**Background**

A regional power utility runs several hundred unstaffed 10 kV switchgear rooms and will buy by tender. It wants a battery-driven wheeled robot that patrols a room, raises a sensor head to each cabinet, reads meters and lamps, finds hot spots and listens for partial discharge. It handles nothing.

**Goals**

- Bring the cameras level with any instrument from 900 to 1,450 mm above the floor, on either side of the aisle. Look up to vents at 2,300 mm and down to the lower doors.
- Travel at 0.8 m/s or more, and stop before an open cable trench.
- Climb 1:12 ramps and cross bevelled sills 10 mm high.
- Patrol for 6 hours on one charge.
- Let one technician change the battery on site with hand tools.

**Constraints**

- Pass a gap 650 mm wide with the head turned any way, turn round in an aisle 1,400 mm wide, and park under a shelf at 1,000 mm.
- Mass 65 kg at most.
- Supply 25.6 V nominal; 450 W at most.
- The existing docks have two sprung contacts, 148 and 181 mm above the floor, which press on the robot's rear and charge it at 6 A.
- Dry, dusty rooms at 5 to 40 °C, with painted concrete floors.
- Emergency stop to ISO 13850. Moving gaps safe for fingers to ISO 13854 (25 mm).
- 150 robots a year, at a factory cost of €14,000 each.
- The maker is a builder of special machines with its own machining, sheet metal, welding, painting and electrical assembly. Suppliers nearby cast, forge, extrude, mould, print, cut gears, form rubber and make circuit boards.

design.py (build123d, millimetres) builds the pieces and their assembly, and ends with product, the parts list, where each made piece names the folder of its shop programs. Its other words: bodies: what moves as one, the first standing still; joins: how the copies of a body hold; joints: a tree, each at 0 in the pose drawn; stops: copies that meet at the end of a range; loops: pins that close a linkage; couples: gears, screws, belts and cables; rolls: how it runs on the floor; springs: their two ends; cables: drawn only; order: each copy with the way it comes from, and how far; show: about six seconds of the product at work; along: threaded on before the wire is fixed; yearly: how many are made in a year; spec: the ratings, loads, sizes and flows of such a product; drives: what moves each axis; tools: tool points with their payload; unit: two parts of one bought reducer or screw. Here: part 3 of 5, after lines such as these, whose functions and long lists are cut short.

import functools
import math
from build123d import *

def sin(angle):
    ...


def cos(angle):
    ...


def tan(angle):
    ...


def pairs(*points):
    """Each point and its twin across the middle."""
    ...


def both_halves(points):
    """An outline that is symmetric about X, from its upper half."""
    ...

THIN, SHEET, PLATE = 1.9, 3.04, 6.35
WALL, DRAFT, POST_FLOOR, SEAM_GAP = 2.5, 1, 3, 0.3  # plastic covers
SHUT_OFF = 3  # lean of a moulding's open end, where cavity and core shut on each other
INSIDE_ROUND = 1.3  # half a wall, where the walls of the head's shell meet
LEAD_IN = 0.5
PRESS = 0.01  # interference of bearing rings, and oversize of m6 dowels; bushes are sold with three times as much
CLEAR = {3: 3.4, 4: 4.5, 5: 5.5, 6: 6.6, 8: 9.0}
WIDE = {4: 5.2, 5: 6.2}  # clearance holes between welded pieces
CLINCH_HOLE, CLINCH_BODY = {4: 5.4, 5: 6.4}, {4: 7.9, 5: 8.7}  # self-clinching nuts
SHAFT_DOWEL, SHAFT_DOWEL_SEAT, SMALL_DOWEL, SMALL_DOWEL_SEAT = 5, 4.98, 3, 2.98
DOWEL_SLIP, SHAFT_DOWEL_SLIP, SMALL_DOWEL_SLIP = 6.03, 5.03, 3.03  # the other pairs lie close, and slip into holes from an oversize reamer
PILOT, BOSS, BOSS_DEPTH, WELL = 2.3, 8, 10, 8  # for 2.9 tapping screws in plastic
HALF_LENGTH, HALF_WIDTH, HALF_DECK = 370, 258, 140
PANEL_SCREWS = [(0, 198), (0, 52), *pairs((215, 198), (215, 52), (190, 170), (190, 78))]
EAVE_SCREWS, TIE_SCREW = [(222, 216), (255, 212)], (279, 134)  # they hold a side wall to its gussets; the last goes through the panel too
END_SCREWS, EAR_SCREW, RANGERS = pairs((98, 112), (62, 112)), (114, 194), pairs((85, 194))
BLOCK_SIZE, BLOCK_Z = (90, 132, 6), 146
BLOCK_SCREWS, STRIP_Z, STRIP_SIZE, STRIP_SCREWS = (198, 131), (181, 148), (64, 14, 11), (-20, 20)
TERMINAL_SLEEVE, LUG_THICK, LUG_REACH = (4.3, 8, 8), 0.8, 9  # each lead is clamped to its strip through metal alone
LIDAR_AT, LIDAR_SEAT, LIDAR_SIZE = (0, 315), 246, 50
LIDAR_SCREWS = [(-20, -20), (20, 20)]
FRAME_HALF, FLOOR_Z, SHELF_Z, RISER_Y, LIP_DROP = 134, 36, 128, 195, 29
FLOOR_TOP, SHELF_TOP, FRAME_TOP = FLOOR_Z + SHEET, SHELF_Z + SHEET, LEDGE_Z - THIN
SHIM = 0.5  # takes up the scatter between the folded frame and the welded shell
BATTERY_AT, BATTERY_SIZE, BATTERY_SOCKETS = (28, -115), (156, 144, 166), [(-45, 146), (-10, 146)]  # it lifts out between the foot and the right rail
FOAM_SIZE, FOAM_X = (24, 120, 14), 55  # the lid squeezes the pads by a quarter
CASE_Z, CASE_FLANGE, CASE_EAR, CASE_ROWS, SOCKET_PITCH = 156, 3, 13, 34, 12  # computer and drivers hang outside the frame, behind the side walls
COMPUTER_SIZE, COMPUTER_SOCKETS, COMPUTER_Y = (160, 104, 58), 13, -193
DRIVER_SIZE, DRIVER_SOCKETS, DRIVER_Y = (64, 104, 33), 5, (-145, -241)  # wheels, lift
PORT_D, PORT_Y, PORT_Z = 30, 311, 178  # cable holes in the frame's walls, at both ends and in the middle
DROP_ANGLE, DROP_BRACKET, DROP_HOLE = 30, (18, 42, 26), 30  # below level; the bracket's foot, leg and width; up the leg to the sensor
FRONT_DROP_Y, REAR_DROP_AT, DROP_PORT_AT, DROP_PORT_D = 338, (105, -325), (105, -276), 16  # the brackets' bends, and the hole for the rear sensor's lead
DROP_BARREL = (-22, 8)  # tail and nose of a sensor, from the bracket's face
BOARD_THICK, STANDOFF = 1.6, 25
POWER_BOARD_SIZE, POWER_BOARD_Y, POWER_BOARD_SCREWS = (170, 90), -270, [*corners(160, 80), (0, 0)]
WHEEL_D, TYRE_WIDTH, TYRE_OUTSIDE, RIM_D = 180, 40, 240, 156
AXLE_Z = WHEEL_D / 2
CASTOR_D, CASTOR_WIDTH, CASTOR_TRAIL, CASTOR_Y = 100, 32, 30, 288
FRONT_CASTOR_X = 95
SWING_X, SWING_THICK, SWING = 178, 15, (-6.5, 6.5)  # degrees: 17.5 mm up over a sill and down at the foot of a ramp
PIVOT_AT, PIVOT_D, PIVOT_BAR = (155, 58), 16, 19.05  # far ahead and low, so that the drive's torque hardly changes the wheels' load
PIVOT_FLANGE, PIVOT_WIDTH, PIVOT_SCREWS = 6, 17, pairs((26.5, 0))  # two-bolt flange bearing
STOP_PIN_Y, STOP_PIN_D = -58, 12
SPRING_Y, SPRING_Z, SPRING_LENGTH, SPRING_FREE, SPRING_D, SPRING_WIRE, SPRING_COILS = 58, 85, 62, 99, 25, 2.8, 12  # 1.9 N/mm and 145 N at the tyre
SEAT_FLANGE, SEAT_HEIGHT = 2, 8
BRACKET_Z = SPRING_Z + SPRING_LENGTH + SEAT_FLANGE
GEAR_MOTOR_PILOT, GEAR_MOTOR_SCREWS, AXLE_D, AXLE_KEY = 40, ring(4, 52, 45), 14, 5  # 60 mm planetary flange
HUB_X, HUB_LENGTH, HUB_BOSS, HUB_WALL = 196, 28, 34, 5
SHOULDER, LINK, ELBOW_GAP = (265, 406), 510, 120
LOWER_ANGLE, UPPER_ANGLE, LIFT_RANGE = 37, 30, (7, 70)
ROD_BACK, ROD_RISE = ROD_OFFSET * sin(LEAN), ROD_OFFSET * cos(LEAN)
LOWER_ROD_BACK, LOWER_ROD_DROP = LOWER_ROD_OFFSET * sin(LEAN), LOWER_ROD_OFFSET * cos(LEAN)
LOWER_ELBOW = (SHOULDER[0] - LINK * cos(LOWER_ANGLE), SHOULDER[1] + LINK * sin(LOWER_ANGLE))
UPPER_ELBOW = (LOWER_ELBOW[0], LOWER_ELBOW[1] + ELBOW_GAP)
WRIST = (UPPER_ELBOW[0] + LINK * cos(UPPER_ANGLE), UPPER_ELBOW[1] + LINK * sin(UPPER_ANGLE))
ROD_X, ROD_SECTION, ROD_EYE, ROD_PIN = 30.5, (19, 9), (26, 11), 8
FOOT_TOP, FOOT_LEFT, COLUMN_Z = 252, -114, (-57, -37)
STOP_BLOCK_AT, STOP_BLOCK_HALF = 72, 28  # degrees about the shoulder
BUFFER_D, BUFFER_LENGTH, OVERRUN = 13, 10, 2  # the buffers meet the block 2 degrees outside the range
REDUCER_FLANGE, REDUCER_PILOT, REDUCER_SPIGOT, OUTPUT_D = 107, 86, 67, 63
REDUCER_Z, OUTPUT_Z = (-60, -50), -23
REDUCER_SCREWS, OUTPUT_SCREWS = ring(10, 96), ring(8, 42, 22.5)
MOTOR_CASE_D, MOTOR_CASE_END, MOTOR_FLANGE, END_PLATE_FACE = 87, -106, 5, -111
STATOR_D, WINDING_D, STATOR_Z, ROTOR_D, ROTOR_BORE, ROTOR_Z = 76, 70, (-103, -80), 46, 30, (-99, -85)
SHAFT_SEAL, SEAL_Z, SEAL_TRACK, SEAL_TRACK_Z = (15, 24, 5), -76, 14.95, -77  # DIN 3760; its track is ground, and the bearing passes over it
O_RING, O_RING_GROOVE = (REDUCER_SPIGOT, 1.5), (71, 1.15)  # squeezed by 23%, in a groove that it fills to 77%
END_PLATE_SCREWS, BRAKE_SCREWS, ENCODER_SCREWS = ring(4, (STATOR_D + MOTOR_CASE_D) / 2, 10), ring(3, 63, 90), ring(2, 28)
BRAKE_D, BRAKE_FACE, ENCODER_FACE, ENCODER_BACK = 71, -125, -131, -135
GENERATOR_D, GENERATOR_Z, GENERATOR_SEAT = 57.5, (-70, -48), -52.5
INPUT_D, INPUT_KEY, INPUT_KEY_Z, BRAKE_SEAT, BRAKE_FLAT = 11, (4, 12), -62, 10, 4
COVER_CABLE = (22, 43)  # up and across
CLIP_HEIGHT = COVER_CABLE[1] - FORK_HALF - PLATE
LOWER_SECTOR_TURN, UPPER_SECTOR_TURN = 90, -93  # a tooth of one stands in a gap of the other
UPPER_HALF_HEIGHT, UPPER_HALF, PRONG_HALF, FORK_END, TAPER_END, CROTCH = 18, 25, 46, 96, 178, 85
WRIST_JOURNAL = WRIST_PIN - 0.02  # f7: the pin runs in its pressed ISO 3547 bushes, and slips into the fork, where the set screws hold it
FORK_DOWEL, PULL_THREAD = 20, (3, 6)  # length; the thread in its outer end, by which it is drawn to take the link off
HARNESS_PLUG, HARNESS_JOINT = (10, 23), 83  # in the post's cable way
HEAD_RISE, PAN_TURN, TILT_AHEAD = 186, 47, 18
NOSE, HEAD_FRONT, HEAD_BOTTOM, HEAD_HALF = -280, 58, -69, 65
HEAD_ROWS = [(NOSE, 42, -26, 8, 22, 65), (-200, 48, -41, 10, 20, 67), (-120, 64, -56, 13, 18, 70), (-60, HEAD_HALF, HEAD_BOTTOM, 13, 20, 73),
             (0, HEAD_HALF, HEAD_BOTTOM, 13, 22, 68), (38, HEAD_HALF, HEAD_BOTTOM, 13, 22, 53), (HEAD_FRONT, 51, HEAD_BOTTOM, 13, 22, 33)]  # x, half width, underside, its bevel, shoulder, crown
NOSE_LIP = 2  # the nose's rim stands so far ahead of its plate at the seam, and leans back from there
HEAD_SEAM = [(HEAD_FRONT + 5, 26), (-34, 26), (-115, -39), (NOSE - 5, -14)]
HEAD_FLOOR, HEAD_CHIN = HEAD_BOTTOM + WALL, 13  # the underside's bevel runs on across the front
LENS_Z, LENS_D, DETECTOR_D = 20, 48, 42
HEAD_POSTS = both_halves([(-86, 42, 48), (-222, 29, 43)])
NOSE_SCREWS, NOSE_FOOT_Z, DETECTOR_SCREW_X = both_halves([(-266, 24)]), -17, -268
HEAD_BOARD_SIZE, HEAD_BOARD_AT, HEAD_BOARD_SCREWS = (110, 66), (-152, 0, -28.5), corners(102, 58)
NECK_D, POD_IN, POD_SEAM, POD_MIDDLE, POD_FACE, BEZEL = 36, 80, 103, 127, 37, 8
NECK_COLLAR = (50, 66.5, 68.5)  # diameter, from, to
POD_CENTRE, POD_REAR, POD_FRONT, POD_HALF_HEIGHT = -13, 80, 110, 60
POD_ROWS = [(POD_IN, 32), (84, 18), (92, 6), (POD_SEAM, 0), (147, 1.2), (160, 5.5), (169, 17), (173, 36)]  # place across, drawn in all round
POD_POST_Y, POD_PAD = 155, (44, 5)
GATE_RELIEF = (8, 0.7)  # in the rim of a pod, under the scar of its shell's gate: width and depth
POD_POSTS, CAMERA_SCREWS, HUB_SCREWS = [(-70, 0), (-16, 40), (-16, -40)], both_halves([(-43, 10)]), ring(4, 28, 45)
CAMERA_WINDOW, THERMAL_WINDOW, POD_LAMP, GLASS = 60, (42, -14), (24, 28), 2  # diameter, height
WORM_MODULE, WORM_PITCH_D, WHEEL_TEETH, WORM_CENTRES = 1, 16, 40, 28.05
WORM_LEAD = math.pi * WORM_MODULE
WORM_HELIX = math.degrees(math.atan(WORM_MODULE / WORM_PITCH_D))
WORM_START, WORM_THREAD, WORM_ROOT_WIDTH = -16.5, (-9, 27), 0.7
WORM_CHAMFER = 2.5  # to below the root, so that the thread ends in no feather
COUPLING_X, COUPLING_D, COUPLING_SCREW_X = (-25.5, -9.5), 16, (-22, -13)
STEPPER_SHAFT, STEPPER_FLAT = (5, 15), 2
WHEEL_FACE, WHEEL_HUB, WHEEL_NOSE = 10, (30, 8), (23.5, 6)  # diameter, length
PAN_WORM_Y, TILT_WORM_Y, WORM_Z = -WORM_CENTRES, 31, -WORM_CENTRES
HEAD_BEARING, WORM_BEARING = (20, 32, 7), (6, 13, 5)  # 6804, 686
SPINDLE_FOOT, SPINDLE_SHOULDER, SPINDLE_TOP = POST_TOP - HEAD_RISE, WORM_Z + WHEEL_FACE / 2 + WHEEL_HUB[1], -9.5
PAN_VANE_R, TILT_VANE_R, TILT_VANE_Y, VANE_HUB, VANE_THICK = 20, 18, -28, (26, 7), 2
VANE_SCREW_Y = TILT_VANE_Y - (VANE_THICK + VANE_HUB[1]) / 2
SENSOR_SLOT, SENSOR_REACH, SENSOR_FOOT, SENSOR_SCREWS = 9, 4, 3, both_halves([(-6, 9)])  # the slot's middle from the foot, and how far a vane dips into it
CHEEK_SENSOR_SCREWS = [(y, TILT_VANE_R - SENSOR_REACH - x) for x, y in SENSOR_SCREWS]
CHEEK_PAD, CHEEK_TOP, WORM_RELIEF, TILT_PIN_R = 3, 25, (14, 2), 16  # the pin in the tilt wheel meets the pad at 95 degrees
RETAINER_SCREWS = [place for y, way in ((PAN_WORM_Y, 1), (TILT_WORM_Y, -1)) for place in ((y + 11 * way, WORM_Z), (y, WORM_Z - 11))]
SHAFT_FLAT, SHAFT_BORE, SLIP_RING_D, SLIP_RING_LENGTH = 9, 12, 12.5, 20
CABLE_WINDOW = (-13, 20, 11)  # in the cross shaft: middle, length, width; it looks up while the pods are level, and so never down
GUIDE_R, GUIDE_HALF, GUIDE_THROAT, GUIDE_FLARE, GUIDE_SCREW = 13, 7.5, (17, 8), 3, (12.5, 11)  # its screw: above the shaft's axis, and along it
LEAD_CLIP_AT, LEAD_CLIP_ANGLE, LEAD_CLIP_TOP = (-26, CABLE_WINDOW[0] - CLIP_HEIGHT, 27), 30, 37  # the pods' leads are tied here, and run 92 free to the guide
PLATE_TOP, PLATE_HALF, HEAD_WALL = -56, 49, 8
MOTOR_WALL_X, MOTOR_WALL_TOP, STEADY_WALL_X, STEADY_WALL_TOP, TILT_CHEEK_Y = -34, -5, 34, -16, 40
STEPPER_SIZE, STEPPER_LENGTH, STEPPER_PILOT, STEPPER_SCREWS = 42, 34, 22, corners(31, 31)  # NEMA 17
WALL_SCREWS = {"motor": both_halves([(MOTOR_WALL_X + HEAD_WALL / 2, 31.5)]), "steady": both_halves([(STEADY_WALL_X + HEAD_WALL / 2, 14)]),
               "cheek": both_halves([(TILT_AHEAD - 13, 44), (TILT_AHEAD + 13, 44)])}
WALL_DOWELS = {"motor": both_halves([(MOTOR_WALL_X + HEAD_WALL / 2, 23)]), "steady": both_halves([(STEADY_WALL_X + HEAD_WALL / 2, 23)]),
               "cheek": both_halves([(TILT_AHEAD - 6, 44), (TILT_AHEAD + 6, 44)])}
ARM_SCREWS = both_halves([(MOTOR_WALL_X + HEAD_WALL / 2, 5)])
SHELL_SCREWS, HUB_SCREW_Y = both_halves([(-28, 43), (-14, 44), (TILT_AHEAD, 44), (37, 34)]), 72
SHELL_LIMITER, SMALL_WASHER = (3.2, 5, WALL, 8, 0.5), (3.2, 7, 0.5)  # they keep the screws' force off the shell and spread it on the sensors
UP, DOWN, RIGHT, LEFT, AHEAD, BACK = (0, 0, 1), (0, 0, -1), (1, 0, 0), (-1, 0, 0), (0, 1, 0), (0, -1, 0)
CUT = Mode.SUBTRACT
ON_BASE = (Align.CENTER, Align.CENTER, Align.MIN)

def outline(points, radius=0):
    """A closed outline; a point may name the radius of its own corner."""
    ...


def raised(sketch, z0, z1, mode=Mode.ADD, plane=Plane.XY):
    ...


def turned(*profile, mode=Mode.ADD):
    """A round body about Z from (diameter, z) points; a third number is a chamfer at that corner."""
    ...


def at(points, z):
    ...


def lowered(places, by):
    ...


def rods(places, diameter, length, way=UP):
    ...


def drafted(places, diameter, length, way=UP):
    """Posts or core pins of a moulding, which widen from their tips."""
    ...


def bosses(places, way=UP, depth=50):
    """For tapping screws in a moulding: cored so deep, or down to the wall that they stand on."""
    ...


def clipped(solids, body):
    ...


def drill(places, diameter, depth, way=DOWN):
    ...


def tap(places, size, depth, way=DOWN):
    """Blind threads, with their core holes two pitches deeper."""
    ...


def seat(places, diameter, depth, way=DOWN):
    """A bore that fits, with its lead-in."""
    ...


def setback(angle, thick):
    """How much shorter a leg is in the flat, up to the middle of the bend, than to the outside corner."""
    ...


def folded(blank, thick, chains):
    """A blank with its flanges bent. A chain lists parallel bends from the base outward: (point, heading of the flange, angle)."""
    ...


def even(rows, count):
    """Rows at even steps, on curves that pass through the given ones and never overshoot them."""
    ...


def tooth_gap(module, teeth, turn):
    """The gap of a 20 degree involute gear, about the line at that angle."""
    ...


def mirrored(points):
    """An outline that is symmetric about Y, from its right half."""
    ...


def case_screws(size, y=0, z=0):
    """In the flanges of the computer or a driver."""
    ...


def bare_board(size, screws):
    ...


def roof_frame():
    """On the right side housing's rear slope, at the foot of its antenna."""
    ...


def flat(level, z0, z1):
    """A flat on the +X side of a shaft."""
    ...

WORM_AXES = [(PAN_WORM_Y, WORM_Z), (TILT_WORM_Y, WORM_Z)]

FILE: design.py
def make_motor_wall():
    """Carries both steppers; X is the head's Y, and Y its Z"""
    with BuildPart() as part:
        raised(outline(mirrored([(PLATE_HALF + 3, PLATE_TOP), (PLATE_HALF + 3, MOTOR_WALL_TOP)]), 3), 0, HEAD_WALL)
        seat(at(WORM_AXES, 0), STEPPER_PILOT, HEAD_WALL, UP)
        drill([(y + a, z + b, 0) for y, z in WORM_AXES for a, b in STEPPER_SCREWS], CLEAR[3], HEAD_WALL, UP)
        tap([(y, PLATE_TOP, HEAD_WALL / 2) for _, y in WALL_SCREWS["motor"]], 3, 8, AHEAD)
        drill([(y, PLATE_TOP, HEAD_WALL / 2) for _, y in WALL_DOWELS["motor"]], SMALL_DOWEL_SLIP, 6, AHEAD)
        tap([(y, MOTOR_WALL_TOP, HEAD_WALL / 2) for _, y in ARM_SCREWS], 3, 6, BACK)
    return part.part


def make_steady_wall():
    """Bears the far ends of both worms; X is the head's Y, and Y its Z"""
    with BuildPart() as part:
        raised(outline(mirrored([(TILT_CHEEK_Y - 0.3, PLATE_TOP), (TILT_CHEEK_Y - 0.3, STEADY_WALL_TOP)]), 3), 0, HEAD_WALL)
        seat(at(WORM_AXES, 0), WORM_BEARING[1] - PRESS, WORM_BEARING[2], UP)
        drill(at(WORM_AXES, 0), 10, HEAD_WALL, UP)
        drill(at(RETAINER_SCREWS, 0), 3, HEAD_WALL, UP)
        tap([(y, PLATE_TOP, HEAD_WALL / 2) for _, y in WALL_SCREWS["steady"]], 3, 8, AHEAD)
        drill([(y, PLATE_TOP, HEAD_WALL / 2) for _, y in WALL_DOWELS["steady"]], SMALL_DOWEL_SLIP, 6, AHEAD)
    return part.part


def worm_retainer_flat():
    """Shuts both worm bearings in, so that the steppers take no thrust"""
    with BuildSketch() as blank:
        add(outline(mirrored([(TILT_CHEEK_Y - 0.5, WORM_Z - 17), (TILT_CHEEK_Y - 0.5, WORM_Z + 9)]), 3))
        with Locations(WORM_AXES):
            Circle(5, mode=CUT)
        with Locations(RETAINER_SCREWS):
            Circle(CLEAR[3] / 2, mode=CUT)
    return blank.sketch, SHEET, []


def make_worm_retainer():
    with BuildPart() as part:
        extrude(worm_retainer_flat()[0], amount=SHEET, dir=UP)
    return part.part


def make_tilt_cheek():
    """Bears the cross shaft; its pad is the tilt's stop on one side and carries the sensor on the other, and its groove clears the worm"""
    half, thick, (groove, depth) = HEAD_BEARING[1] / 2 + 4, PLATE_HALF - TILT_CHEEK_Y, WORM_RELIEF
    with BuildPart() as part:
        raised(outline(mirrored([(half, PLATE_TOP, 2), (half, CHEEK_TOP, 6)])), -CHEEK_PAD, thick)
        raised(outline(mirrored([(half, PLATE_TOP), (half, CHEEK_PAD)])), -CHEEK_PAD, 0, CUT)
        raised(outline(mirrored([(half, WORM_Z - groove / 2), (half, WORM_Z + groove / 2)])), 0, depth, CUT)
        seat([(0, 0, thick)], HEAD_BEARING[1] - PRESS, HEAD_BEARING[2])
        drill([(0, 0, thick)], HEAD_BEARING[1] - 3, thick + CHEEK_PAD)
        drill(at(CHEEK_SENSOR_SCREWS, thick), 3, thick + CHEEK_PAD)
        tap([(x - TILT_AHEAD, PLATE_TOP, y - TILT_CHEEK_Y) for x, y in WALL_SCREWS["cheek"] if y > 0], 3, 8, AHEAD)
        drill([(x - TILT_AHEAD, PLATE_TOP, y - TILT_CHEEK_Y) for x, y in WALL_DOWELS["cheek"] if y > 0], SMALL_DOWEL_SLIP, 6, AHEAD)
    return part.part


def make_worm(thread=True):
    """Single start, right hand; z is the head's x"""
    tip, root = WORM_PITCH_D + 2 * WORM_MODULE, WORM_PITCH_D - 2.5 * WORM_MODULE
    (start, end), neck, nose = WORM_THREAD, STEPPER_SHAFT[0] - 0.02, STEADY_WALL_X + WORM_BEARING[2] - 0.2
    with BuildPart() as part:
        turned((0, WORM_START), (neck, WORM_START, LEAD_IN), (neck, start), (tip, start, WORM_CHAMFER), (tip, end, WORM_CHAMFER), (8, end), (8, STEADY_WALL_X), (WORM_BEARING[0] + PRESS / 2, STEADY_WALL_X),
               (WORM_BEARING[0] + PRESS / 2, nose, 0.3), (0, nose))
        if thread:
            wide = WORM_ROOT_WIDTH / 2 + (tip + 1 - root) / 2 * tan(20)
            section = Face(Wire.make_polygon([(root / 2, 0, -WORM_ROOT_WIDTH / 2), (tip / 2 + 0.5, 0, -wide), (tip / 2 + 0.5, 0, wide), (root / 2, 0, WORM_ROOT_WIDTH / 2)]))
            groove = Solid.sweep(section, Wire([Edge.make_helix(WORM_LEAD, WORM_LEAD, WORM_PITCH_D / 2)]), is_frenet=True)
            for turn in range(math.floor(start / WORM_LEAD) - 1, math.ceil(end / WORM_LEAD) + 1):
                add(Pos(0, 0, turn * WORM_LEAD) * groove, mode=CUT, clean=False)
        flat(STEPPER_FLAT, WORM_START, start - 0.5)
        tap([(0, 0, nose)], 3, 7)
    return part.part


def make_worm_wheel(teeth=True):
    """z = 0 is the middle of its teeth"""
    pitch = WORM_MODULE * WHEEL_TEETH / cos(WORM_HELIX)
    tip, half, bore = round(pitch + 2 * WORM_MODULE), WHEEL_FACE / 2, HEAD_BEARING[0]
    with BuildPart() as part:
        turned((bore, -half - WHEEL_NOSE[1], LEAD_IN), (WHEEL_NOSE[0], -half - WHEEL_NOSE[1]), (WHEEL_NOSE[0], -half), (tip, -half), (tip, half), (WHEEL_HUB[0], half),
               (WHEEL_HUB[0], half + WHEEL_HUB[1], LEAD_IN), (bore, half + WHEEL_HUB[1], LEAD_IN))
        drill([(WHEEL_HUB[0] / 2, 0, half + WHEEL_HUB[1] / 2)], 4, WHEEL_HUB[0] / 2, LEFT)
        drill([(0, TILT_PIN_R, -half)], SMALL_DOWEL_SEAT, 5, UP)
        if teeth:
            twist = math.degrees((WHEEL_FACE + 2) * tan(WORM_HELIX) / (pitch / 2))
            gap = Solid.extrude_linear_with_rotation(Pos(0, 0, -half - 1) * tooth_gap(pitch / WHEEL_TEETH, WHEEL_TEETH, 180 / WHEEL_TEETH - twist / 2), (0, 0, 0), (0, 0, WHEEL_FACE + 2), twist)
            with PolarLocations(0, WHEEL_TEETH):
                add(gap, mode=CUT, clean=False)
    return part.part


def over_window(height):
    """So far above the cross shaft's axis; X runs along the shaft."""
    return Plane((0, height, CABLE_WINDOW[0]), x_dir=UP, z_dir=AHEAD)


def make_cross_shaft():
    """Hollow; z is the head's y, the flats are on +X and the window is on +Y"""
    end, journal = POD_IN + 2, HEAD_BEARING[0] - 0.02
    wheel = TILT_WORM_Y - WHEEL_FACE / 2 - WHEEL_HUB[1] / 2
    with BuildPart() as part:
        turned((SHAFT_BORE, -end, LEAD_IN), (journal, -end, LEAD_IN), (journal, end, LEAD_IN), (SHAFT_BORE, end, LEAD_IN))
        for z in (-HUB_SCREW_Y, VANE_SCREW_Y, wheel, HUB_SCREW_Y):
            flat(SHAFT_FLAT, z - 4, z + 4)
        with BuildSketch(over_window(0)):
            SlotOverall(*CABLE_WINDOW[1:])
        extrude(amount=journal, mode=CUT)
        drill([(0, 0, GUIDE_SCREW[1])], 3, journal, AHEAD)
    return part.part


def make_lead_guide():
    """A saddle on the cross shaft: its collar lines the window, and its bell mouth leads the pods' leads out"""
    (middle, length, width), (spot_face, screw), top = CABLE_WINDOW, GUIDE_SCREW, GUIDE_R + 0.2
    with BuildPart() as part:
        raised(outline(both_halves([(-length / 2 - 2.5, GUIDE_HALF), (screw - middle + 5, GUIDE_HALF)]), 3), 0, top, plane=over_window(0))
        drill([(0, 0, -POD_IN)], HEAD_BEARING[0], 2 * POD_IN, UP)
        with BuildSketch(over_window(3)):
            SlotOverall(length - 0.4, width - 0.4)
        extrude(amount=top - 3)
        with BuildSketch(over_window(0)):
            SlotOverall(*GUIDE_THROAT)
        extrude(amount=top, mode=CUT)
        fillet(part.faces().sort_by(Axis.Y)[-1].inner_wires()[0].edges(), GUIDE_FLARE)
        turned((SHAFT_BORE - 1, -POD_IN), (2 * GUIDE_R, -POD_IN), (2 * GUIDE_R, POD_IN), (SHAFT_BORE - 1, POD_IN), mode=Mode.INTERSECT)
        drill([(0, 0, screw)], CLEAR[3], top, AHEAD)
        drill([(0, spot_face, screw)], 7, 1, AHEAD)
    return part.part


def make_pod_hub():
    """The neck between head and pod; z is the distance from the head's middle."""
    bore, (collar, start, end) = HEAD_BEARING[0], NECK_COLLAR
    with BuildPart() as part:
        turned((bore, PLATE_HALF, LEAD_IN), (23.5, PLATE_HALF), (23.5, PLATE_HALF + 2), (NECK_D, PLATE_HALF + 2, 1), (NECK_D, start), (collar, start), (collar, end, LEAD_IN),
               (NECK_D, end), (NECK_D, POD_IN, LEAD_IN), (bore, POD_IN, LEAD_IN))
        drill([(NECK_D / 2, 0, HUB_SCREW_Y)], 5, NECK_D / 2, LEFT)
        tap(at(HUB_SCREWS, POD_IN), 3, 7)
    return part.part


def slip_ring_arm_flat():
    """Its open fork turns the slip ring's rotor with the head, the pan's sensor hangs under it, and the pods' leads are tied to its upright leg"""
    back, sensor, short = MOTOR_WALL_X - 1, SENSOR_REACH - PAN_VANE_R, setback(90, SHEET)
    bend = LEAD_CLIP_AT[1] - SHEET + short
    tip = bend + short - (LEAD_CLIP_TOP - MOTOR_WALL_TOP)
    with BuildSketch() as blank:
        add(outline([(back, 14, 3), *both_halves([(sensor, 14, 3), (-8, 6, 3), (4, 6, 1), (4, 2.2, 1), (-3.4, 2.2)]), (sensor, tip, 3), (back, tip, 3)]))
        with Locations(ARM_SCREWS):
            Circle(CLEAR[3] / 2, mode=CUT)
    return blank.sketch, SHEET, [[((0, bend), -90, 90)]]


def make_slip_ring_arm():
    with BuildPart() as part:
        add(folded(*slip_ring_arm_flat()))
        drill([(SENSOR_REACH - PAN_VANE_R + x, y, SHEET) for x, y in SENSOR_SCREWS], 3, SHEET)
    return part.part


def make_head_board():
    """Controller, CAN port and both stepper drivers"""
    return bare_board(HEAD_BOARD_SIZE, HEAD_BOARD_SCREWS)


# Head shells

SIDE_VIEW = Plane(origin=(0, 0, 0), x_dir=RIGHT, z_dir=BACK)  # of a head piece: its Y is the piece's Z

def seam_at(x):
    (x0, z0), (x1, z1) = next((a, b) for a, b in zip(HEAD_SEAM, HEAD_SEAM[1:]) if x >= b[0])
    return z0 + (z1 - z0) * (x - x0) / (x1 - x0)


def head_section(side, x, half, bottom, bevel, shoulder, crown):
    """side: 1 for the cover and -1 for the shell, whose walls lean in from the seam."""
    lean = side * tan(DRAFT)
    wide = lambda z: half - lean * (z - seam_at(x))
    top = shoulder if side > 0 else crown + 10
    tub = [(x, y, z) for y, z in mirrored([(-wide(top), top), (-wide(bottom + bevel), bottom + bevel), (bevel - wide(bottom + bevel), bottom)])]
    if side < 0:
        return Wire.make_polygon(tub)
    arch = [(x, wide(z) * math.copysign(abs(cos(a)) ** 0.85, cos(a)), z) for a in range(0, 181, 18) for z in [shoulder + (crown - shoulder) * abs(sin(a)) ** 0.85]]
    return Wire([Edge.make_spline(arch, tangents=[Vector(0, -lean, way) * 0.4 * (crown - shoulder) for way in (1, -1)], parameters=[*range(len(arch))], scale=False), *[Edge.make_line(a, b) for a, b in zip(tub, tub[1:])]])


@functools.cache
def head_body(side, wall):
    """The outer body of cover or shell; with the whole wall, the room inside it, which is open at the nose."""
    rows = [(x, half - wall, bottom + wall, bevel - 0.6 * wall, shoulder, crown - wall) for x, half, bottom, bevel, shoulder, crown in HEAD_ROWS]
    rows[0], rows[-1] = (NOSE - NOSE_LIP - 2, *rows[0][1:]), (HEAD_FRONT + 1 - wall, *rows[-1][1:])
    ends = ((NOSE - NOSE_LIP, 1, SHUT_OFF, -12 * (wall == WALL)), (HEAD_FRONT, -1, DRAFT, wall))
    nose, front = ([(x + inward * (side * (z - seam_at(x)) * tan(lean) + inset), z) for z in (-100, 100)] for x, inward, lean, inset in ends)
    with BuildPart() as body:
        add(Solid.make_loft([head_section(side, *row) for row in even(rows, 22)]))
        raised(outline([*nose, *front[::-1]]), -100, 100, Mode.INTERSECT, SIDE_VIEW)
        if side < 0:
            split(bisect_by=Plane((HEAD_FRONT - HEAD_CHIN, 0, HEAD_BOTTOM), z_dir=(-1, 0, 1)).offset(wall))
        if side < 0 and wall == WALL:
            mouths = [*body.faces().sort_by(Axis.X)[0].edges(), *body.faces().sort_by(Axis.Z)[-1].edges()]
            fillet([edge for edge in body.edges() if edge not in mouths], INSIDE_ROUND)
    return body.part.solid()


def below_seam(rise, past=0):
    ends = [(HEAD_SEAM[0][0] + past, HEAD_SEAM[0][1]), (HEAD_SEAM[-1][0] - past, HEAD_SEAM[-1][1])]
    seam = [ends[0], *HEAD_SEAM, ends[1]] if past else HEAD_SEAM
    return outline([*[(x, z + rise, 12 if NOSE < x < 0 else 0) for x, z in seam], (ends[1][0], -100 - past), (ends[0][0], -100 - past)])


def shell_wells():
    """The tops of the hollow posts that take screws from below."""
    return HEAD_POSTS + at(NOSE_SCREWS, NOSE_FOOT_Z)


def board_bosses():
    x, y, z = HEAD_BOARD_AT
    return [(x + a, y + b, z) for a, b in HEAD_BOARD_SCREWS]


def make_head_shell():
    with BuildPart() as part:
        add(head_body(-1, 0))
        raised(below_seam(0), -100, 100, Mode.INTERSECT, SIDE_VIEW)
        add(head_body(-1, WALL), mode=CUT)
        add(clipped([*drafted(shell_wells(), WELL + 3.5, 130, DOWN), *bosses(board_bosses(), DOWN, BOSS_DEPTH)], head_body(-1, WALL / 2)))
        drill(shell_wells(), CLEAR[3], POST_FLOOR)
        add(drafted(lowered(shell_wells(), POST_FLOOR), WELL, 130, DOWN), mode=CUT)
        add(drafted(lowered(board_bosses(), BOSS_DEPTH + WALL), 3.5, 30, DOWN), mode=CUT)
        drill([(0, 0, HEAD_FLOOR + 1)], HEAD_BEARING[1] - 4, 5)
        drill(at(SHELL_SCREWS, HEAD_FLOOR + 1), SHELL_LIMITER[1] + 0.3, 5)
        drill([(TILT_AHEAD, -HEAD_HALF - 1, 0)], NECK_D + 2, 2 * HEAD_HALF + 2, AHEAD)
    return part.part


def make_head_cover():
    with BuildPart() as part:
        add(head_body(1, 0))
        raised(below_seam(SEAM_GAP), -100, 100, CUT, SIDE_VIEW)
        add(head_body(1, WALL), mode=CUT)
        add(clipped(bosses(HEAD_POSTS), head_body(1, WALL / 2)))
    return part.part


def make_nose_plate():
    _, half, bottom, bevel, shoulder, crown = HEAD_ROWS[0]
    inset = WALL + 0.4
    with BuildPart() as part:
        extrude(Face(head_section(1, NOSE, half - inset, bottom + inset, bevel - 0.6 * inset, shoulder, crown - inset)), amount=3, dir=RIGHT)
        add(rods([(NOSE + 1, 0, LENS_Z)], DETECTOR_D + 7, 17, RIGHT))
        raised(outline(both_halves([(NOSE + 1, 30), (NOSE_SCREWS[0][0] + 6, 30)])), NOSE_FOOT_Z, NOSE_FOOT_Z + 11)
        drill([(NOSE, 0, LENS_Z)], DETECTOR_D + 0.4, 30, RIGHT)
        drill(at(NOSE_SCREWS, NOSE_FOOT_Z), PILOT, 11, UP)
        drill([(DETECTOR_SCREW_X, 0, LENS_Z + DETECTOR_D)], CLEAR[3], DETECTOR_D)
        drill([(DETECTOR_SCREW_X, 0, LENS_Z + DETECTOR_D / 2 + 3)], 7, 2, UP)
    return part.part


@functools.cache
def pod_body(wall, shell=False):
    """The left pod about the tilt axis, before its face is cut, or only what lies beyond its seam; with a wall, the room inside it."""
    rows = [(POD_SEAM - 1 - 2 * wall, 0), *[row for row in POD_ROWS if row[0] > POD_SEAM]] if shell else POD_ROWS
    first, last = rows[0][0], rows[-1][0]
    rows = [(first + wall + (y - first) * (1 - 2 * wall / (last - first)), inset + wall) for y, inset in rows]
    wires = []
    for y, inset in even(rows, 12 if shell else 16):
        points = [(POD_CENTRE + ((POD_FRONT if cos(a) > 0 else POD_REAR) - inset) * cos(a), y, (POD_HALF_HEIGHT - inset) * sin(a)) for a in range(0, 360, 20)]
        wires.append(Wire([Edge.make_spline(points, periodic=True)]))
    return Solid.make_loft(wires)


def pod_block(x1):
    return Solid.make_box(x1 + 120, 200, 200, Plane((-120, 0, -100)))


def shell_side(gap, far=200):
    """From above: the share of the pod that its shell takes."""
    edge = POD_FACE - BEZEL - gap
    return outline([(-far, POD_SEAM + gap), (edge, POD_SEAM + gap), (edge - far * tan(SHUT_OFF), POD_SEAM + far), (-far, POD_SEAM + far)])


def pod_base(windows):
    """The black inner side and face of a pod. windows: (diameter, height, how wide the rim is that the glass lies on)."""
    posts = [(x, POD_POST_Y, z) for x, z in POD_POSTS] + [(x, POD_SEAM, z) for x, z in CAMERA_SCREWS]
    with BuildPart() as part:
        add(pod_body(0).intersect(pod_block(POD_FACE)).solids())
        add(pod_body(WALL).intersect(pod_block(POD_FACE - 4)).solids(), mode=CUT)
        raised(shell_side(0), -100, 100, CUT)
        with Locations((POD_CENTRE - POD_REAR, POD_SEAM, 0)):
            Box(4 * WALL, 2 * GATE_RELIEF[1], GATE_RELIEF[0], mode=CUT)
        add(clipped(rods(posts, 11, 80, BACK), pod_body(WALL / 2)))
        add(rods([(0, POD_IN + 1, 0)], POD_PAD[0], POD_PAD[1] - 1, AHEAD))
        drill(posts, CLEAR[3], POST_FLOOR, BACK)
        drill([(x, y - POST_FLOOR, z) for x, y, z in posts], 6.5, 80, BACK)
        drill([(0, POD_IN, 0)], HEAD_BEARING[0] + 0.4, POD_PAD[1], AHEAD)
        drill([(x, POD_IN, z) for x, z in HUB_SCREWS], CLEAR[3], POD_PAD[1], AHEAD)
        for diameter, z, rim in windows:
            drill([(POD_FACE, POD_MIDDLE, z)], diameter + 0.4, GLASS, LEFT)
            drill([(POD_FACE, POD_MIDDLE, z)], diameter - 2 * rim, 5, LEFT)
    return part.part


def make_camera_pod():
    return pod_base([(CAMERA_WINDOW, 0, 3)])


def make_thermal_pod():
    """Drawn as a left pod and fitted turned over, so its heights change sign."""
    return pod_base([(THERMAL_WINDOW[0], -THERMAL_WINDOW[1], 3), (POD_LAMP[0], -POD_LAMP[1], 1.8)])


def make_pod_shell():
    with BuildPart() as part:
        add(pod_body(0, True))
        raised(shell_side(SEAM_GAP), -100, 100, Mode.INTERSECT)
        add(pod_body(WALL, True), mode=CUT)
        add(clipped(bosses([(x, POD_POST_Y, z) for x, z in POD_POSTS], AHEAD), pod_body(WALL / 2, True)))
    return part.part


# Bought parts


def cap_screw(size, length):
    head = {3: 5.5, 4: 7, 5: 8.5, 6: 10, 8: 13}[size]
    with BuildPart() as part:
        turned((0, -length), (size, -length, size / 10), (size, 0), (head, 0), (head, size, size / 10), (0, size))
        hex_socket(size, 0.83 * size, 0.55 * size)
    return part.part


def hex_socket(top, across, depth):
    with BuildSketch(Plane.XY.offset(top)) as socket:
        RegularPolygon(across / 2, 6, major_radius=False)
    extrude(socket.sketch, amount=-depth, mode=CUT)


def button_screw(size, length):
    head, height = {3: 5.7, 4: 7.6, 5: 9.5, 8: 14}[size], 0.55 * size
    with BuildPart() as part:
        turned((0, -length), (size, -length, size / 10), (size, 0), (head, 0), (head, 0.15 * height), (0.88 * head, 0.45 * height), (0.5 * head, height), (0, height))
        hex_socket(height, 0.62 * size, 0.35 * size)
    return part.part


def tapping_screw(length):
    with BuildPart() as part:
        turned((0, -length), (0.6, -length), (2.9, 2.3 - length), (2.9, 0), (5.5, 0), (5.5, 1.4), (3.6, 2.4), (0, 2.4))
    return part.part


def set_screw(size, length):
    with BuildPart() as part:
        turned((0, -length), (size, -length, 0.12 * size), (size, 0), (0, 0))
        hex_socket(0, size / 2, 0.45 * size)
    return part.part


def shoulder_screw(shoulder, length, thread, thread_length, head, height):
    """ISO 7379; the shoulder ends at z = 0."""
    with BuildPart() as part:
        turned((0, -thread_length), (thread, -thread_length, LEAD_IN), (thread, 0), (shoulder - 0.04, 0), (shoulder - 0.04, length), (head, length), (head, length + height, LEAD_IN), (0, length + height))
        hex_socket(length + height, shoulder / 2, height / 2)
    return part.part


def nut(size, across, height):
    with BuildPart() as part:
        with BuildSketch():
            RegularPolygon(across / 2, 6, major_radius=False)
            Circle(size / 2, mode=CUT)
        extrude(amount=height)
    return part.part


def lock_nut(size, across, height, overall):
    with BuildPart() as part:
        add(nut(size, across, height))
        turned((size, height), (0.94 * across, height), (0.8 * across, overall), (size, overall))
    return part.part


def clinch_nut(size):
    """Its body stands on z = 0, its shank below."""
    return round_body((size, -0.9), (CLINCH_HOLE[size], -0.9), (CLINCH_HOLE[size], 0), (CLINCH_BODY[size], 0), (CLINCH_BODY[size], 2), (size, 2))


def grommet(hole, thick=PLATE):
    """The sheet lies on z = 0."""
    return round_body((hole - 6, -1.5), (hole + 3, -1.5), (hole + 3, 0), (hole + 0.04, 0), (hole + 0.04, thick), (hole + 3, thick), (hole + 3, thick + 1.5), (hole - 6, thick + 1.5))


def make_pivot_bearing():
    with BuildPart() as part:
        with BuildSketch():
            add(outline([(52, 0, 8), (0, 18, 16), (-52, 0, 8), (0, -18, 16)]))
            with Locations(PIVOT_SCREWS):
                Circle(CLEAR[5] / 2, mode=CUT)
        extrude(amount=PIVOT_FLANGE)
        turned((0, 0), (30, 0), (30, PIVOT_WIDTH, 2), (0, PIVOT_WIDTH))
        drill([(0, 0, 0)], PIVOT_D, PIVOT_WIDTH, UP)
    return part.part


def make_ring_lug():
    """Its barrel is bent up."""
    with BuildPart() as part:
        with BuildSketch():
            SlotCenterPoint((LUG_REACH / 2, 0), (0, 0), 8)
            Circle(TERMINAL_SLEEVE[0] / 2, mode=CUT)
        extrude(amount=LUG_THICK)
        add(rods([(LUG_REACH, 0, 0)], 5, 9))
    return part.part


def make_buffer():
    outside = BUFFER_D + 0.2
    return round_body((0, 0), (outside, 0, LEAD_IN), (outside, BUFFER_LENGTH, LEAD_IN), (0, BUFFER_LENGTH))


def make_shim():
    with BuildPart() as part:
        with BuildSketch():
            Rectangle(20, 20)
            with Locations((0, 10)):
                SlotCenterToCenter(20, WIDE[4], rotation=90, mode=CUT)
        extrude(amount=SHIM)
    return part.part


def make_foam_pad():
    with BuildPart() as part:
        Box(*FOAM_SIZE, align=ON_BASE)
    return part.part


def make_cable_clip(bundle=5.2, base=13):
    """The harness runs along X."""
    with BuildPart() as part:
        Box(base, base, 1.5, align=ON_BASE)
        Box(5, bundle + 2.8, CLIP_HEIGHT + bundle / 2 + 1.4, align=ON_BASE)
        drill([(-3, 0, CLIP_HEIGHT)], bundle, 6, RIGHT)
    return part.part


def panel_nut():
    return sleeve(22, 28, 5)


def sleeve(bore, outside, length, start=0):
    with BuildPart() as part:
        turned((bore, start), (outside, start), (outside, start + length), (bore, start + length))
    return part.part


def round_body(*profile):
    with BuildPart() as part:
        turned(*profile)
    return part.part


def limiter(bore, outside, length, head, thick):
    """A headed compression limiter; it stands on the metal at z = 0."""
    return round_body((bore, 0), (outside, 0), (outside, length), (head, length), (head, length + thick), (bore, length + thick))


def dowel(size, length):
    return round_body((0, 0), (size + PRESS, 0, 0.4), (size + PRESS, length, 0.4), (0, length))


def make_wrist_pin():
    return round_body((0, -UPPER_HALF), (WRIST_JOURNAL, -UPPER_HALF, LEAD_IN), (WRIST_JOURNAL, UPPER_HALF, LEAD_IN), (0, UPPER_HALF))


def make_pull_dowel():
    with BuildPart() as part:
        add(dowel(SHAFT_DOWEL, FORK_DOWEL))
        tap([(0, 0, FORK_DOWEL)], *PULL_THREAD)
    return part.part


def flanged_bush(pin, length):
    """Its flange lies under z = 0."""
    bore = pin + 0.04
    return round_body((bore, -1), (pin + 7, -1), (pin + 7, 0), (pin + 2 + 3 * PRESS, 0), (pin + 2 + 3 * PRESS, length - 1), (bore, length - 1))


def inner_ring(bore, outside, width):
    return sleeve(bore, bore + 0.32 * (outside - bore), width)


def outer_ring(bore, outside, width):
    return sleeve(bore + 0.32 * (outside - bore) + 0.1, outside, width)


def parallel_key(key):
    """DIN 6885 A, square; it stands along Z on the plane x = 0."""
    with BuildPart() as part:
        with BuildSketch(Plane((0, 0, 0), x_dir=UP, z_dir=RIGHT)):
            SlotOverall(key[1], key[0])
        extrude(amount=key[0])
    return part.part


def make_castor_top():
    return round_body((0, SHELF_Z - 8), (60, SHELF_Z - 8), (60, SHELF_Z, 1), (12, SHELF_Z), (12, SHELF_Z + 20, 1), (0, SHELF_Z + 20))


def make_castor_fork():
    axle, inner, crown = CASTOR_D / 2, CASTOR_WIDTH / 2 + 2, SHELF_Z - 8.1
    with BuildPart() as part:
        turned((0, crown - 12), (56, crown - 12), (56, crown, 2), (0, crown))
        leg = outline([(18, crown - 8), (-20, crown - 8), (-CASTOR_TRAIL - 16, axle - 4, 10), (-CASTOR_TRAIL + 4, axle - 18, 10), (10, crown - 34, 20)])
        for start in (inner, -inner - 3):
            raised(leg, start, start + 3, plane=SIDE_VIEW)
        add(rods([(-CASTOR_TRAIL, -inner - 3, axle)], 10, 2 * inner + 6, AHEAD))
        for side in (1, -1):
            add(rods([(-CASTOR_TRAIL, side * (inner + 3), axle)], 15, 4, (0, side, 0)))
    return part.part


def make_castor_wheel():
    half = CASTOR_WIDTH / 2
    side = [(10.1, half + 1.9), (26, half + 1.9), (30, half - 5), (CASTOR_D - 30, half - 5), (CASTOR_D - 26, half), (CASTOR_D - 10, half), (CASTOR_D - 2, half - 4), (CASTOR_D, half - 10)]
    return round_body(*side, *[(d, -z) for d, z in reversed(side)])


def make_gear_motor():
    """Brake with its release lever, brushless motor and planetary stage; z = 0 is its flange."""
    with BuildPart() as part:
        turned((0, -168), (52, -168, 2), (52, -140), (57, -140), (57, -68), (60, -68), (60, 0), (GEAR_MOTOR_PILOT, 0), (GEAR_MOTOR_PILOT, 3, LEAD_IN), (17.1, 3), (17.1, -30), (0, -30))
        drill(at(GEAR_MOTOR_SCREWS, 0), 5, 12)
        add([*rods([(0, 0, -154)], 5, 50, AHEAD), *rods([(0, 50, -154)], 10, 14, AHEAD)])
    return part.part


def make_motor_axle():
    shoulder = HUB_X - SWING_X
    end = shoulder + HUB_LENGTH - 1
    with BuildPart() as part:
        turned((0, -29.9), (17, -29.9), (17, shoulder), (AXLE_D, shoulder), (AXLE_D, end, LEAD_IN), (0, end))
        with BuildSketch(Plane((AXLE_D / 2 - 3, 0, shoulder + 13), x_dir=UP, z_dir=RIGHT)):
            SlotOverall(22, AXLE_KEY)
        extrude(amount=AXLE_KEY)
        drill([(0, 0, end)], 6, 16)
    return part.part


def make_tyre():
    return round_body((RIM_D + 0.1, 0), (WHEEL_D, 0, 3), (WHEEL_D, TYRE_WIDTH, 3), (RIM_D + 0.1, TYRE_WIDTH))


def make_battery():
    with BuildPart() as part:
        Box(*BATTERY_SIZE, align=ON_BASE)
        fillet(part.edges(), 4)
        with Locations([(-BATTERY_SIZE[0] / 2, y, z) for y, z in BATTERY_SOCKETS]):
            Box(12, 24, 14, mode=CUT)  # keyed sockets: power, and the gauge's CAN
        with Locations([(x, 0, BATTERY_SIZE[2]) for x in (-20, 20)]):
            Box(24, 100, 44, mode=CUT)  # handle
    return part.part


def sockets(size, count):
    """The mouths of a case's keyed sockets, in a row along its upper edge."""
    return [((k - (count - 1) / 2) * SOCKET_PITCH, size[1] / 2 - 8, size[2] + 6) for k in range(count)]


def finned_case(size, count):
    """An aluminium case with a flange at each end of its base."""
    length, height, depth = size
    with BuildPart() as part:
        Box(length, height, depth, align=ON_BASE)
        Box(length + 2 * CASE_EAR, CASE_ROWS + 16, CASE_FLANGE, align=ON_BASE)
        with Locations((0, -9, depth)):
            with GridLocations(8, 0, length // 8 - 1, 1):
                Box(4, height - 18, 12, mode=CUT)
        with Locations(lowered(sockets(size, count), 6)):
            Box(10, 11, 6, align=ON_BASE)
        drill(at(case_screws(size), 0), CLEAR[4], CASE_FLANGE, UP)
    return part.part


def make_computer():
    return finned_case(COMPUTER_SIZE, COMPUTER_SOCKETS)


def make_driver():
    return finned_case(DRIVER_SIZE, DRIVER_SOCKETS)


def make_drop_sensor():
    tail, nose = DROP_BARREL
    return round_body((0, tail), (12, tail), (12, nose, LEAD_IN), (0, nose))


def make_ranger():
    return round_body((0, -22), (12, -22), (12, 0), (14.5, 0), (14.5, 1.5, 0.6), (0, 1.5))


def make_antenna_base():
    return round_body((0, -14), (12, -14), (12, 0), (20, 0), (20, 3), (16, 4), (16, 22, 1), (0, 22))


def make_antenna_whip():
    return round_body((0, 22), (15, 22), (13, 50), (7, 53), (6, 78), (2, 82), (2, 186), (5, 188), (5, 206), (2, 208), (2, 268), (4, 269), (4, 275), (0, 276))


def make_lamp_base():
    return round_body((0, -26), (20, -26), (20, -20), (22, -20), (22, 0), (54, 0), (56, 9), (48, 9), (48, 4), (0, 4))


def make_lamp_dome():
    with BuildPart() as part:
        with Locations((0, 0, 10)):
            Sphere(27.5)
        split(bisect_by=Plane.XY.offset(9))
        add(rods([(0, 0, 9)], 48, 5, DOWN))
    return part.part


def make_stop_button():
    return round_body((0, -38), (20, -38), (20, -20), (22, -20), (22, 0), (28, 0), (28, 3), (20, 4), (20, 7), (30, 7), (30, 14), (24, 17), (0, 18))


def make_power_button():
    return round_body((0, -30), (20, -30), (20, -20), (22, -20), (22, 0), (32, 0), (30, 2), (21, 2), (21, 1.2), (0, 1.2))


def make_reset_button():
    return round_body((0, -20), (12, -20), (12, 0), (17, 0), (15, 1.5), (10, 1.5), (10, 1), (0, 1))


def make_lidar():
    with BuildPart() as part:
        Box(LIDAR_SIZE, LIDAR_SIZE, 35, align=ON_BASE)
        fillet(part.edges().filter_by(Axis.Z), 4)
        turned((0, 35), (47, 35), (42, 63), (0, 63))
        drill(at(LIDAR_SCREWS, 0), 3, 6, UP)
    return part.part


def make_lidar_cap():
    return round_body((0, 63), (43, 63), (43, 70, 2), (0, 70))


def make_reducer_case():
    back, front = REDUCER_Z
    with BuildPart() as part:
        turned((58, back - 5), (REDUCER_SPIGOT, back - 5, LEAD_IN), (REDUCER_SPIGOT, back), (REDUCER_FLANGE, back), (REDUCER_FLANGE, front), (REDUCER_PILOT, front),
               (REDUCER_PILOT, OUTPUT_Z - 4, 1), (OUTPUT_D + 0.1, OUTPUT_Z - 4), (OUTPUT_D + 0.1, back + 2), (58, back + 2))
        drill(at(REDUCER_SCREWS, front), CLEAR[5], front - back)
    return part.part


def make_reducer_output():
    with BuildPart() as part:
        turned((0, OUTPUT_Z), (OUTPUT_D, OUTPUT_Z, LEAD_IN), (OUTPUT_D, REDUCER_Z[0] + 2.1), (GENERATOR_D + 0.1, REDUCER_Z[0] + 2.1), (GENERATOR_D + 0.1, -42), (0, -42))
        drill(at(OUTPUT_SCREWS, OUTPUT_Z), 8, 13)
    return part.part


def make_wave_generator():
    back, front = GENERATOR_Z
    with BuildPart() as part:
        turned((INPUT_D, back), (24, back), (24, front - 9), (GENERATOR_D, front - 9), (GENERATOR_D, front), (18, front), (18, GENERATOR_SEAT), (INPUT_D, GENERATOR_SEAT))
        with BuildSketch(Plane.XY.offset(back)):
            Rectangle(INPUT_D / 2 + 1.8, INPUT_KEY[0], align=(Align.MIN, Align.CENTER))
        extrude(amount=front - back, mode=CUT)
    return part.part


def make_shaft_seal():
    """Its lip looks toward +Z, at the grease."""
    shaft, bore, width = SHAFT_SEAL
    return round_body((shaft + 0.8, 0), (bore + 0.2, 0, LEAD_IN), (bore + 0.2, width), (bore - 2, width), (bore - 2, 1.2), (shaft + 2.6, 1.2), (shaft + 2.6, width - 0.8), (shaft + 0.6, width - 0.8), (shaft - 0.5, 3.2))


def make_o_ring():
    bore, cord = O_RING
    with BuildPart() as part:
        Torus((bore + cord) / 2, cord / 2)
    return part.part


def make_stator():
    """The iron, and the windings at both its ends."""
    (back, front), (start, end), bore, iron = STATOR_Z, ROTOR_Z, ROTOR_D + 1, STATOR_D - 0.04
    return round_body((bore, back), (WINDING_D, back), (WINDING_D, start), (iron, start), (iron, end), (WINDING_D, end), (WINDING_D, front), (bore, front))


def make_rotor():
    return sleeve(ROTOR_BORE, ROTOR_D, ROTOR_Z[1] - ROTOR_Z[0], ROTOR_Z[0])


def make_brake():
    with BuildPart() as part:
        turned((12, BRAKE_FACE), (BRAKE_D, BRAKE_FACE, LEAD_IN), (BRAKE_D, END_PLATE_FACE), (20, END_PLATE_FACE), (20, END_PLATE_FACE - 1.5), (52, END_PLATE_FACE - 1.5),
               (52, END_PLATE_FACE - 4.5), (20, END_PLATE_FACE - 4.5), (20, END_PLATE_FACE - 9), (12, END_PLATE_FACE - 9))
        drill(at(BRAKE_SCREWS, BRAKE_FACE), CLEAR[3], END_PLATE_FACE - BRAKE_FACE, UP)
        drill(at(ENCODER_SCREWS, BRAKE_FACE), 3, 6, UP)
    return part.part


def make_brake_disc():
    top = END_PLATE_FACE - 1.6
    with BuildPart() as part:
        turned((0, top - 6), (18, top - 6), (18, top - 2.8), (51, top - 2.8), (51, top), (0, top))
        with BuildSketch(Plane.XY.offset(top)):
            Circle(BRAKE_SEAT / 2)
            split(bisect_by=Plane.YZ.offset(BRAKE_FLAT + 0.02), keep=Keep.BOTTOM)
        extrude(amount=-6, mode=CUT)
    return part.part


def make_encoder():
    with BuildPart() as part:
        turned((0, ENCODER_BACK), (36, ENCODER_BACK), (36, BRAKE_FACE), (12, BRAKE_FACE), (12, ENCODER_FACE), (0, ENCODER_FACE))
        drill(at(ENCODER_SCREWS, ENCODER_FACE), 6.2, ENCODER_FACE - ENCODER_BACK)
        drill(at(ENCODER_SCREWS, ENCODER_FACE), CLEAR[3], BRAKE_FACE - ENCODER_FACE, UP)
    return part.part


def make_stepper():
    """z = 0 is its flange."""
    with BuildPart() as part:
        with Locations((0, 0, -STEPPER_LENGTH)):
            Box(STEPPER_SIZE, STEPPER_SIZE, STEPPER_LENGTH, align=ON_BASE)
        chamfer(part.edges().filter_by(Axis.Z), 4)
        turned((0, 0), (STEPPER_PILOT, 0), (STEPPER_PILOT, 2), (0, 2))
        with Locations((0, STEPPER_SIZE / 2, 6 - STEPPER_LENGTH)):
            Box(16, 10, 8)  # keyed socket
        drill([(0, 0, 2)], 5.1, STEPPER_LENGTH - 2)
        drill(at(STEPPER_SCREWS, 0), 3, 5.5)
    return part.part


def make_stepper_shaft():
    diameter, length = STEPPER_SHAFT
    with BuildPart() as part:
        turned((0, 4.1 - STEPPER_LENGTH), (diameter, 4.1 - STEPPER_LENGTH), (diameter, length, 0.3), (0, length))
        flat(STEPPER_FLAT, 5, length)
    return part.part


def make_coupling():
    """Two hubs and the disc between them; z is the head's x."""
    (start, end), middle, bore = COUPLING_X, sum(COUPLING_X) / 2, STEPPER_SHAFT[0]
    with BuildPart() as part:
        turned((bore, start, 0.3), (COUPLING_D, start), (COUPLING_D, middle - 1), (COUPLING_D - 3, middle - 1), (COUPLING_D - 3, middle + 1), (COUPLING_D, middle + 1), (COUPLING_D, end), (bore, end, 0.3))
        drill([(0, 0, x) for x in COUPLING_SCREW_X], 3, COUPLING_D / 2, RIGHT)
    return part.part


def make_harness_plug():
    """Plug or socket, from the face where they meet."""
    diameter, length = HARNESS_PLUG
    return round_body((0, 0), (diameter, 0, LEAD_IN), (diameter, length - 8), (6.5, length), (0, length))


def make_slip_ring():
    return round_body((0, -SLIP_RING_LENGTH), (SLIP_RING_D, -SLIP_RING_LENGTH), (SLIP_RING_D, 0), (6.1, 0), (6.1, -12), (0, -12))


def make_slip_ring_rotor():
    top = MOTOR_WALL_TOP - SPINDLE_TOP + 4
    with BuildPart() as part:
        turned((0, -11.9), (6, -11.9), (6, top), (0, top))
        with Locations((0, 4, top), (0, -4, top)):
            Box(8, 4, 10, mode=CUT)
    return part.part


def make_home_sensor():
    """A light barrier; it stands on z = 0, and the tips of its fork lie at x = 0."""
    with BuildPart() as part:
        raised(outline(both_halves([(-9.5, 13), (-2.5, 13)]), 1), 0, SENSOR_FOOT)
        raised(outline(both_halves([(-9.5, 3), (0, 3)])), 0, SENSOR_SLOT + 6)
        raised(outline(both_halves([(-SENSOR_REACH - 1, 3), (0, 3)])), SENSOR_SLOT - 2.5, SENSOR_SLOT + 2.5, CUT)
        drill(at(SENSOR_SCREWS, 0), CLEAR[3], SENSOR_FOOT, UP)
    return part.part


def make_detector():
    """z = 0 is the nose's face."""
    with BuildPart() as part:
        turned((0, -62), (DETECTOR_D, -62, 1), (DETECTOR_D, 0), (LENS_D, 0), (LENS_D, 3, 1), (36, 3), (33, 0.5), (20, 0.5), (18, 2.5), (9, 3.5), (0, 3.5))
        drill([(DETECTOR_D / 2, 0, NOSE - DETECTOR_SCREW_X)], 3, 6, LEFT)
    return part.part


def camera_block(height, middle, back, lens, lens_z):
    """In the left pod's frame, on the pads of the pod's inner side."""
    with BuildPart() as part:
        add(Solid.make_box(14 - back, 2 * (POD_MIDDLE - POD_SEAM), height, Plane((back, POD_SEAM, middle - height / 2))))
        add(rods([(14, POD_MIDDLE, lens_z)], lens, POD_FACE - BEZEL - 18, RIGHT))
        drill([(x, POD_SEAM, z) for x, z in CAMERA_SCREWS], 3, 6, AHEAD)
    return part.part


def make_zoom_camera():
    return camera_block(58, 0, -62, 46, 0)


def make_thermal_camera():
    return camera_block(48, 9, -50, 36, -THERMAL_WINDOW[1])


def make_window(diameter):
    return round_body((0, 0), (diameter, 0), (diameter, GLASS), (0, GLASS))


def make_pod_lamp():
    return round_body((0, -14), (20, -14), (20, 0), (POD_LAMP[0], 0), (POD_LAMP[0], GLASS), (0, GLASS + 0.5))


# Where the pieces lie

SIDES = (-1, 1)
ROBOT, TURNED = Location(), Rot(0, 0, 180)


def side_view(point, angle=0, x=0):
    return Plane.YZ.location * Location((*point, x), (0, 0, angle))


def outward(side, x, y=0, z=0):
    """On the left or right of the robot: Z looks out, Y up."""
    return Plane((side * x, y, z), x_dir=(0, side, 0), z_dir=(side, 0, 0)).location


def facing(frame, places, way=UP):
    """For screws, nuts, pins and rings: their Z looks that way."""
    return [frame * Plane(place, z_dir=way).location for place in places]


def in_head(origin, x_dir, z_dir):
    return HEAD * Plane(origin, x_dir=x_dir, z_dir=z_dir).location


WALL_X = FRAME_HALF + SHEET
SPRING_X = SWING_X + SWING_THICK / 2
BOARD_Z = SHELF_Z + STANDOFF
REAR = Plane((0, -HALF_LENGTH, 0), x_dir=LEFT, z_dir=AHEAD).location
ENDS = [REAR, TURNED * REAR]
ANTENNAS = [Plane((side * roof_frame().origin.X, *tuple(roof_frame().origin)[1:]), z_dir=(side * roof_frame().z_dir.X, *tuple(roof_frame().z_dir)[1:])).location for side in SIDES]
CASTORS = [Location((0, -CASTOR_Y, 0)), *[Location((side * FRONT_CASTOR_X, CASTOR_Y, 0), (0, 0, 90)) for side in SIDES]]
CASTOR_AXLES = [place * Plane((-CASTOR_TRAIL, 0, CASTOR_D / 2), z_dir=AHEAD).location for place in CASTORS]
DROP_BRACKETS = [Plane((*REAR_DROP_AT, SHELF_Z), x_dir=AHEAD, z_dir=DOWN).location, *[Location((side * FRONT_CASTOR_X, FRONT_DROP_Y, SHELF_TOP), (0, 0, 90)) for side in SIDES]]
DROP_SENSORS = [place * Rot(0, 90 + DROP_ANGLE, 0) * Pos(-DROP_HOLE, 0, 0) * turn for place, turn in zip(DROP_BRACKETS, (Location((0, 0, -THIN), (180, 0, 0)), ROBOT, ROBOT))]
GEAR_MOTORS = [outward(side, SWING_X, 0, AXLE_Z) for side in SIDES]
HUBS = [outward(side, HUB_X, 0, AXLE_Z) for side in SIDES]
PIVOT_BEARINGS = [outward(side, WALL_X, *PIVOT_AT) for side in SIDES]
STOP_PINS = [outward(side, WALL_X, STOP_PIN_Y, AXLE_Z) for side in SIDES]
BRACKETS = [Location((side * WALL_X, SPRING_Y, BRACKET_Z), (0, 0, 90 - side * 90)) for side in SIDES]
LOWER_SEATS, UPPER_SEATS = (facing(ROBOT, at(pairs((SPRING_X, SPRING_Y)), z), way) for z, way in ((SPRING_Z - SEAT_FLANGE, UP), (BRACKET_Z, DOWN)))
EARS = [Plane((side * EAR_SCREW[0], end * HALF_LENGTH, EAR_SCREW[1]), x_dir=(end, 0, 0), z_dir=(0, -end, 0)).location for side in SIDES for end in SIDES]
PORTS = [outward(side, FRAME_HALF, y, PORT_Z) for side, y in ((-1, -PORT_Y), (-1, 0), (1, -PORT_Y), (1, PORT_Y))]
GUSSETS = [outward(end, end * side * (HALF_WIDTH - 1.5 * SHEET) - SHEET / 2) for side in SIDES for end in SIDES]
PANEL_FIXINGS = [place for side in SIDES for place in facing(outward(side, HALF_WIDTH), at(PANEL_SCREWS + pairs(TIE_SCREW), 0))]
TERMINALS = [REAR * Pos(0, z, TERMINAL_SLEEVE[2] - BLOCK_SIZE[2]) for z in STRIP_Z]
BATTERY, COMPUTER = Pos(*BATTERY_AT, FLOOR_TOP + THIN), outward(1, WALL_X, COMPUTER_Y, CASE_Z)
DRIVERS = [outward(-1, WALL_X, y, CASE_Z) for y in DRIVER_Y]

CASES = [*[(place, DRIVER_SIZE) for place in DRIVERS], (COMPUTER, COMPUTER_SIZE)]
POWER_BOARD, LIDAR = Pos(0, POWER_BOARD_Y, BOARD_Z) * TURNED, Pos(*LIDAR_AT, LIDAR_SEAT)

PEDESTAL, LOWER = side_view(SHOULDER), side_view(SHOULDER, -LOWER_ANGLE)
STOP_BLOCK = PEDESTAL * Location((0, 0, COLUMN_Z[1]), (0, 0, STOP_BLOCK_AT))
ELBOW = side_view((LOWER_ELBOW[0], LOWER_ELBOW[1] + ELBOW_GAP / 2))
SECTORS = [side_view(LOWER_ELBOW, LOWER_SECTOR_TURN), side_view(UPPER_ELBOW, UPPER_SECTOR_TURN)]
UPPER, POST = side_view(UPPER_ELBOW, UPPER_ANGLE), side_view(WRIST)
RODS = [side_view((SHOULDER[0] - LOWER_ROD_BACK, SHOULDER[1] - LOWER_ROD_DROP), 180 - LOWER_ANGLE, -ROD_X), side_view((UPPER_ELBOW[0] - ROD_BACK, UPPER_ELBOW[1] + ROD_RISE), UPPER_ANGLE, ROD_X)]
ROD_ENDS = [rod * Plane((x, 0, -way * ROD_EYE[1] / 2), z_dir=(0, 0, way)).location for rod, x, way in ((RODS[0], 0, 1), (RODS[0], LINK, -1), (RODS[1], 0, 1), (RODS[1], LINK, 1))]
CABLE_UP, CABLE_X = COVER_CABLE[0], -COVER_CABLE[1]
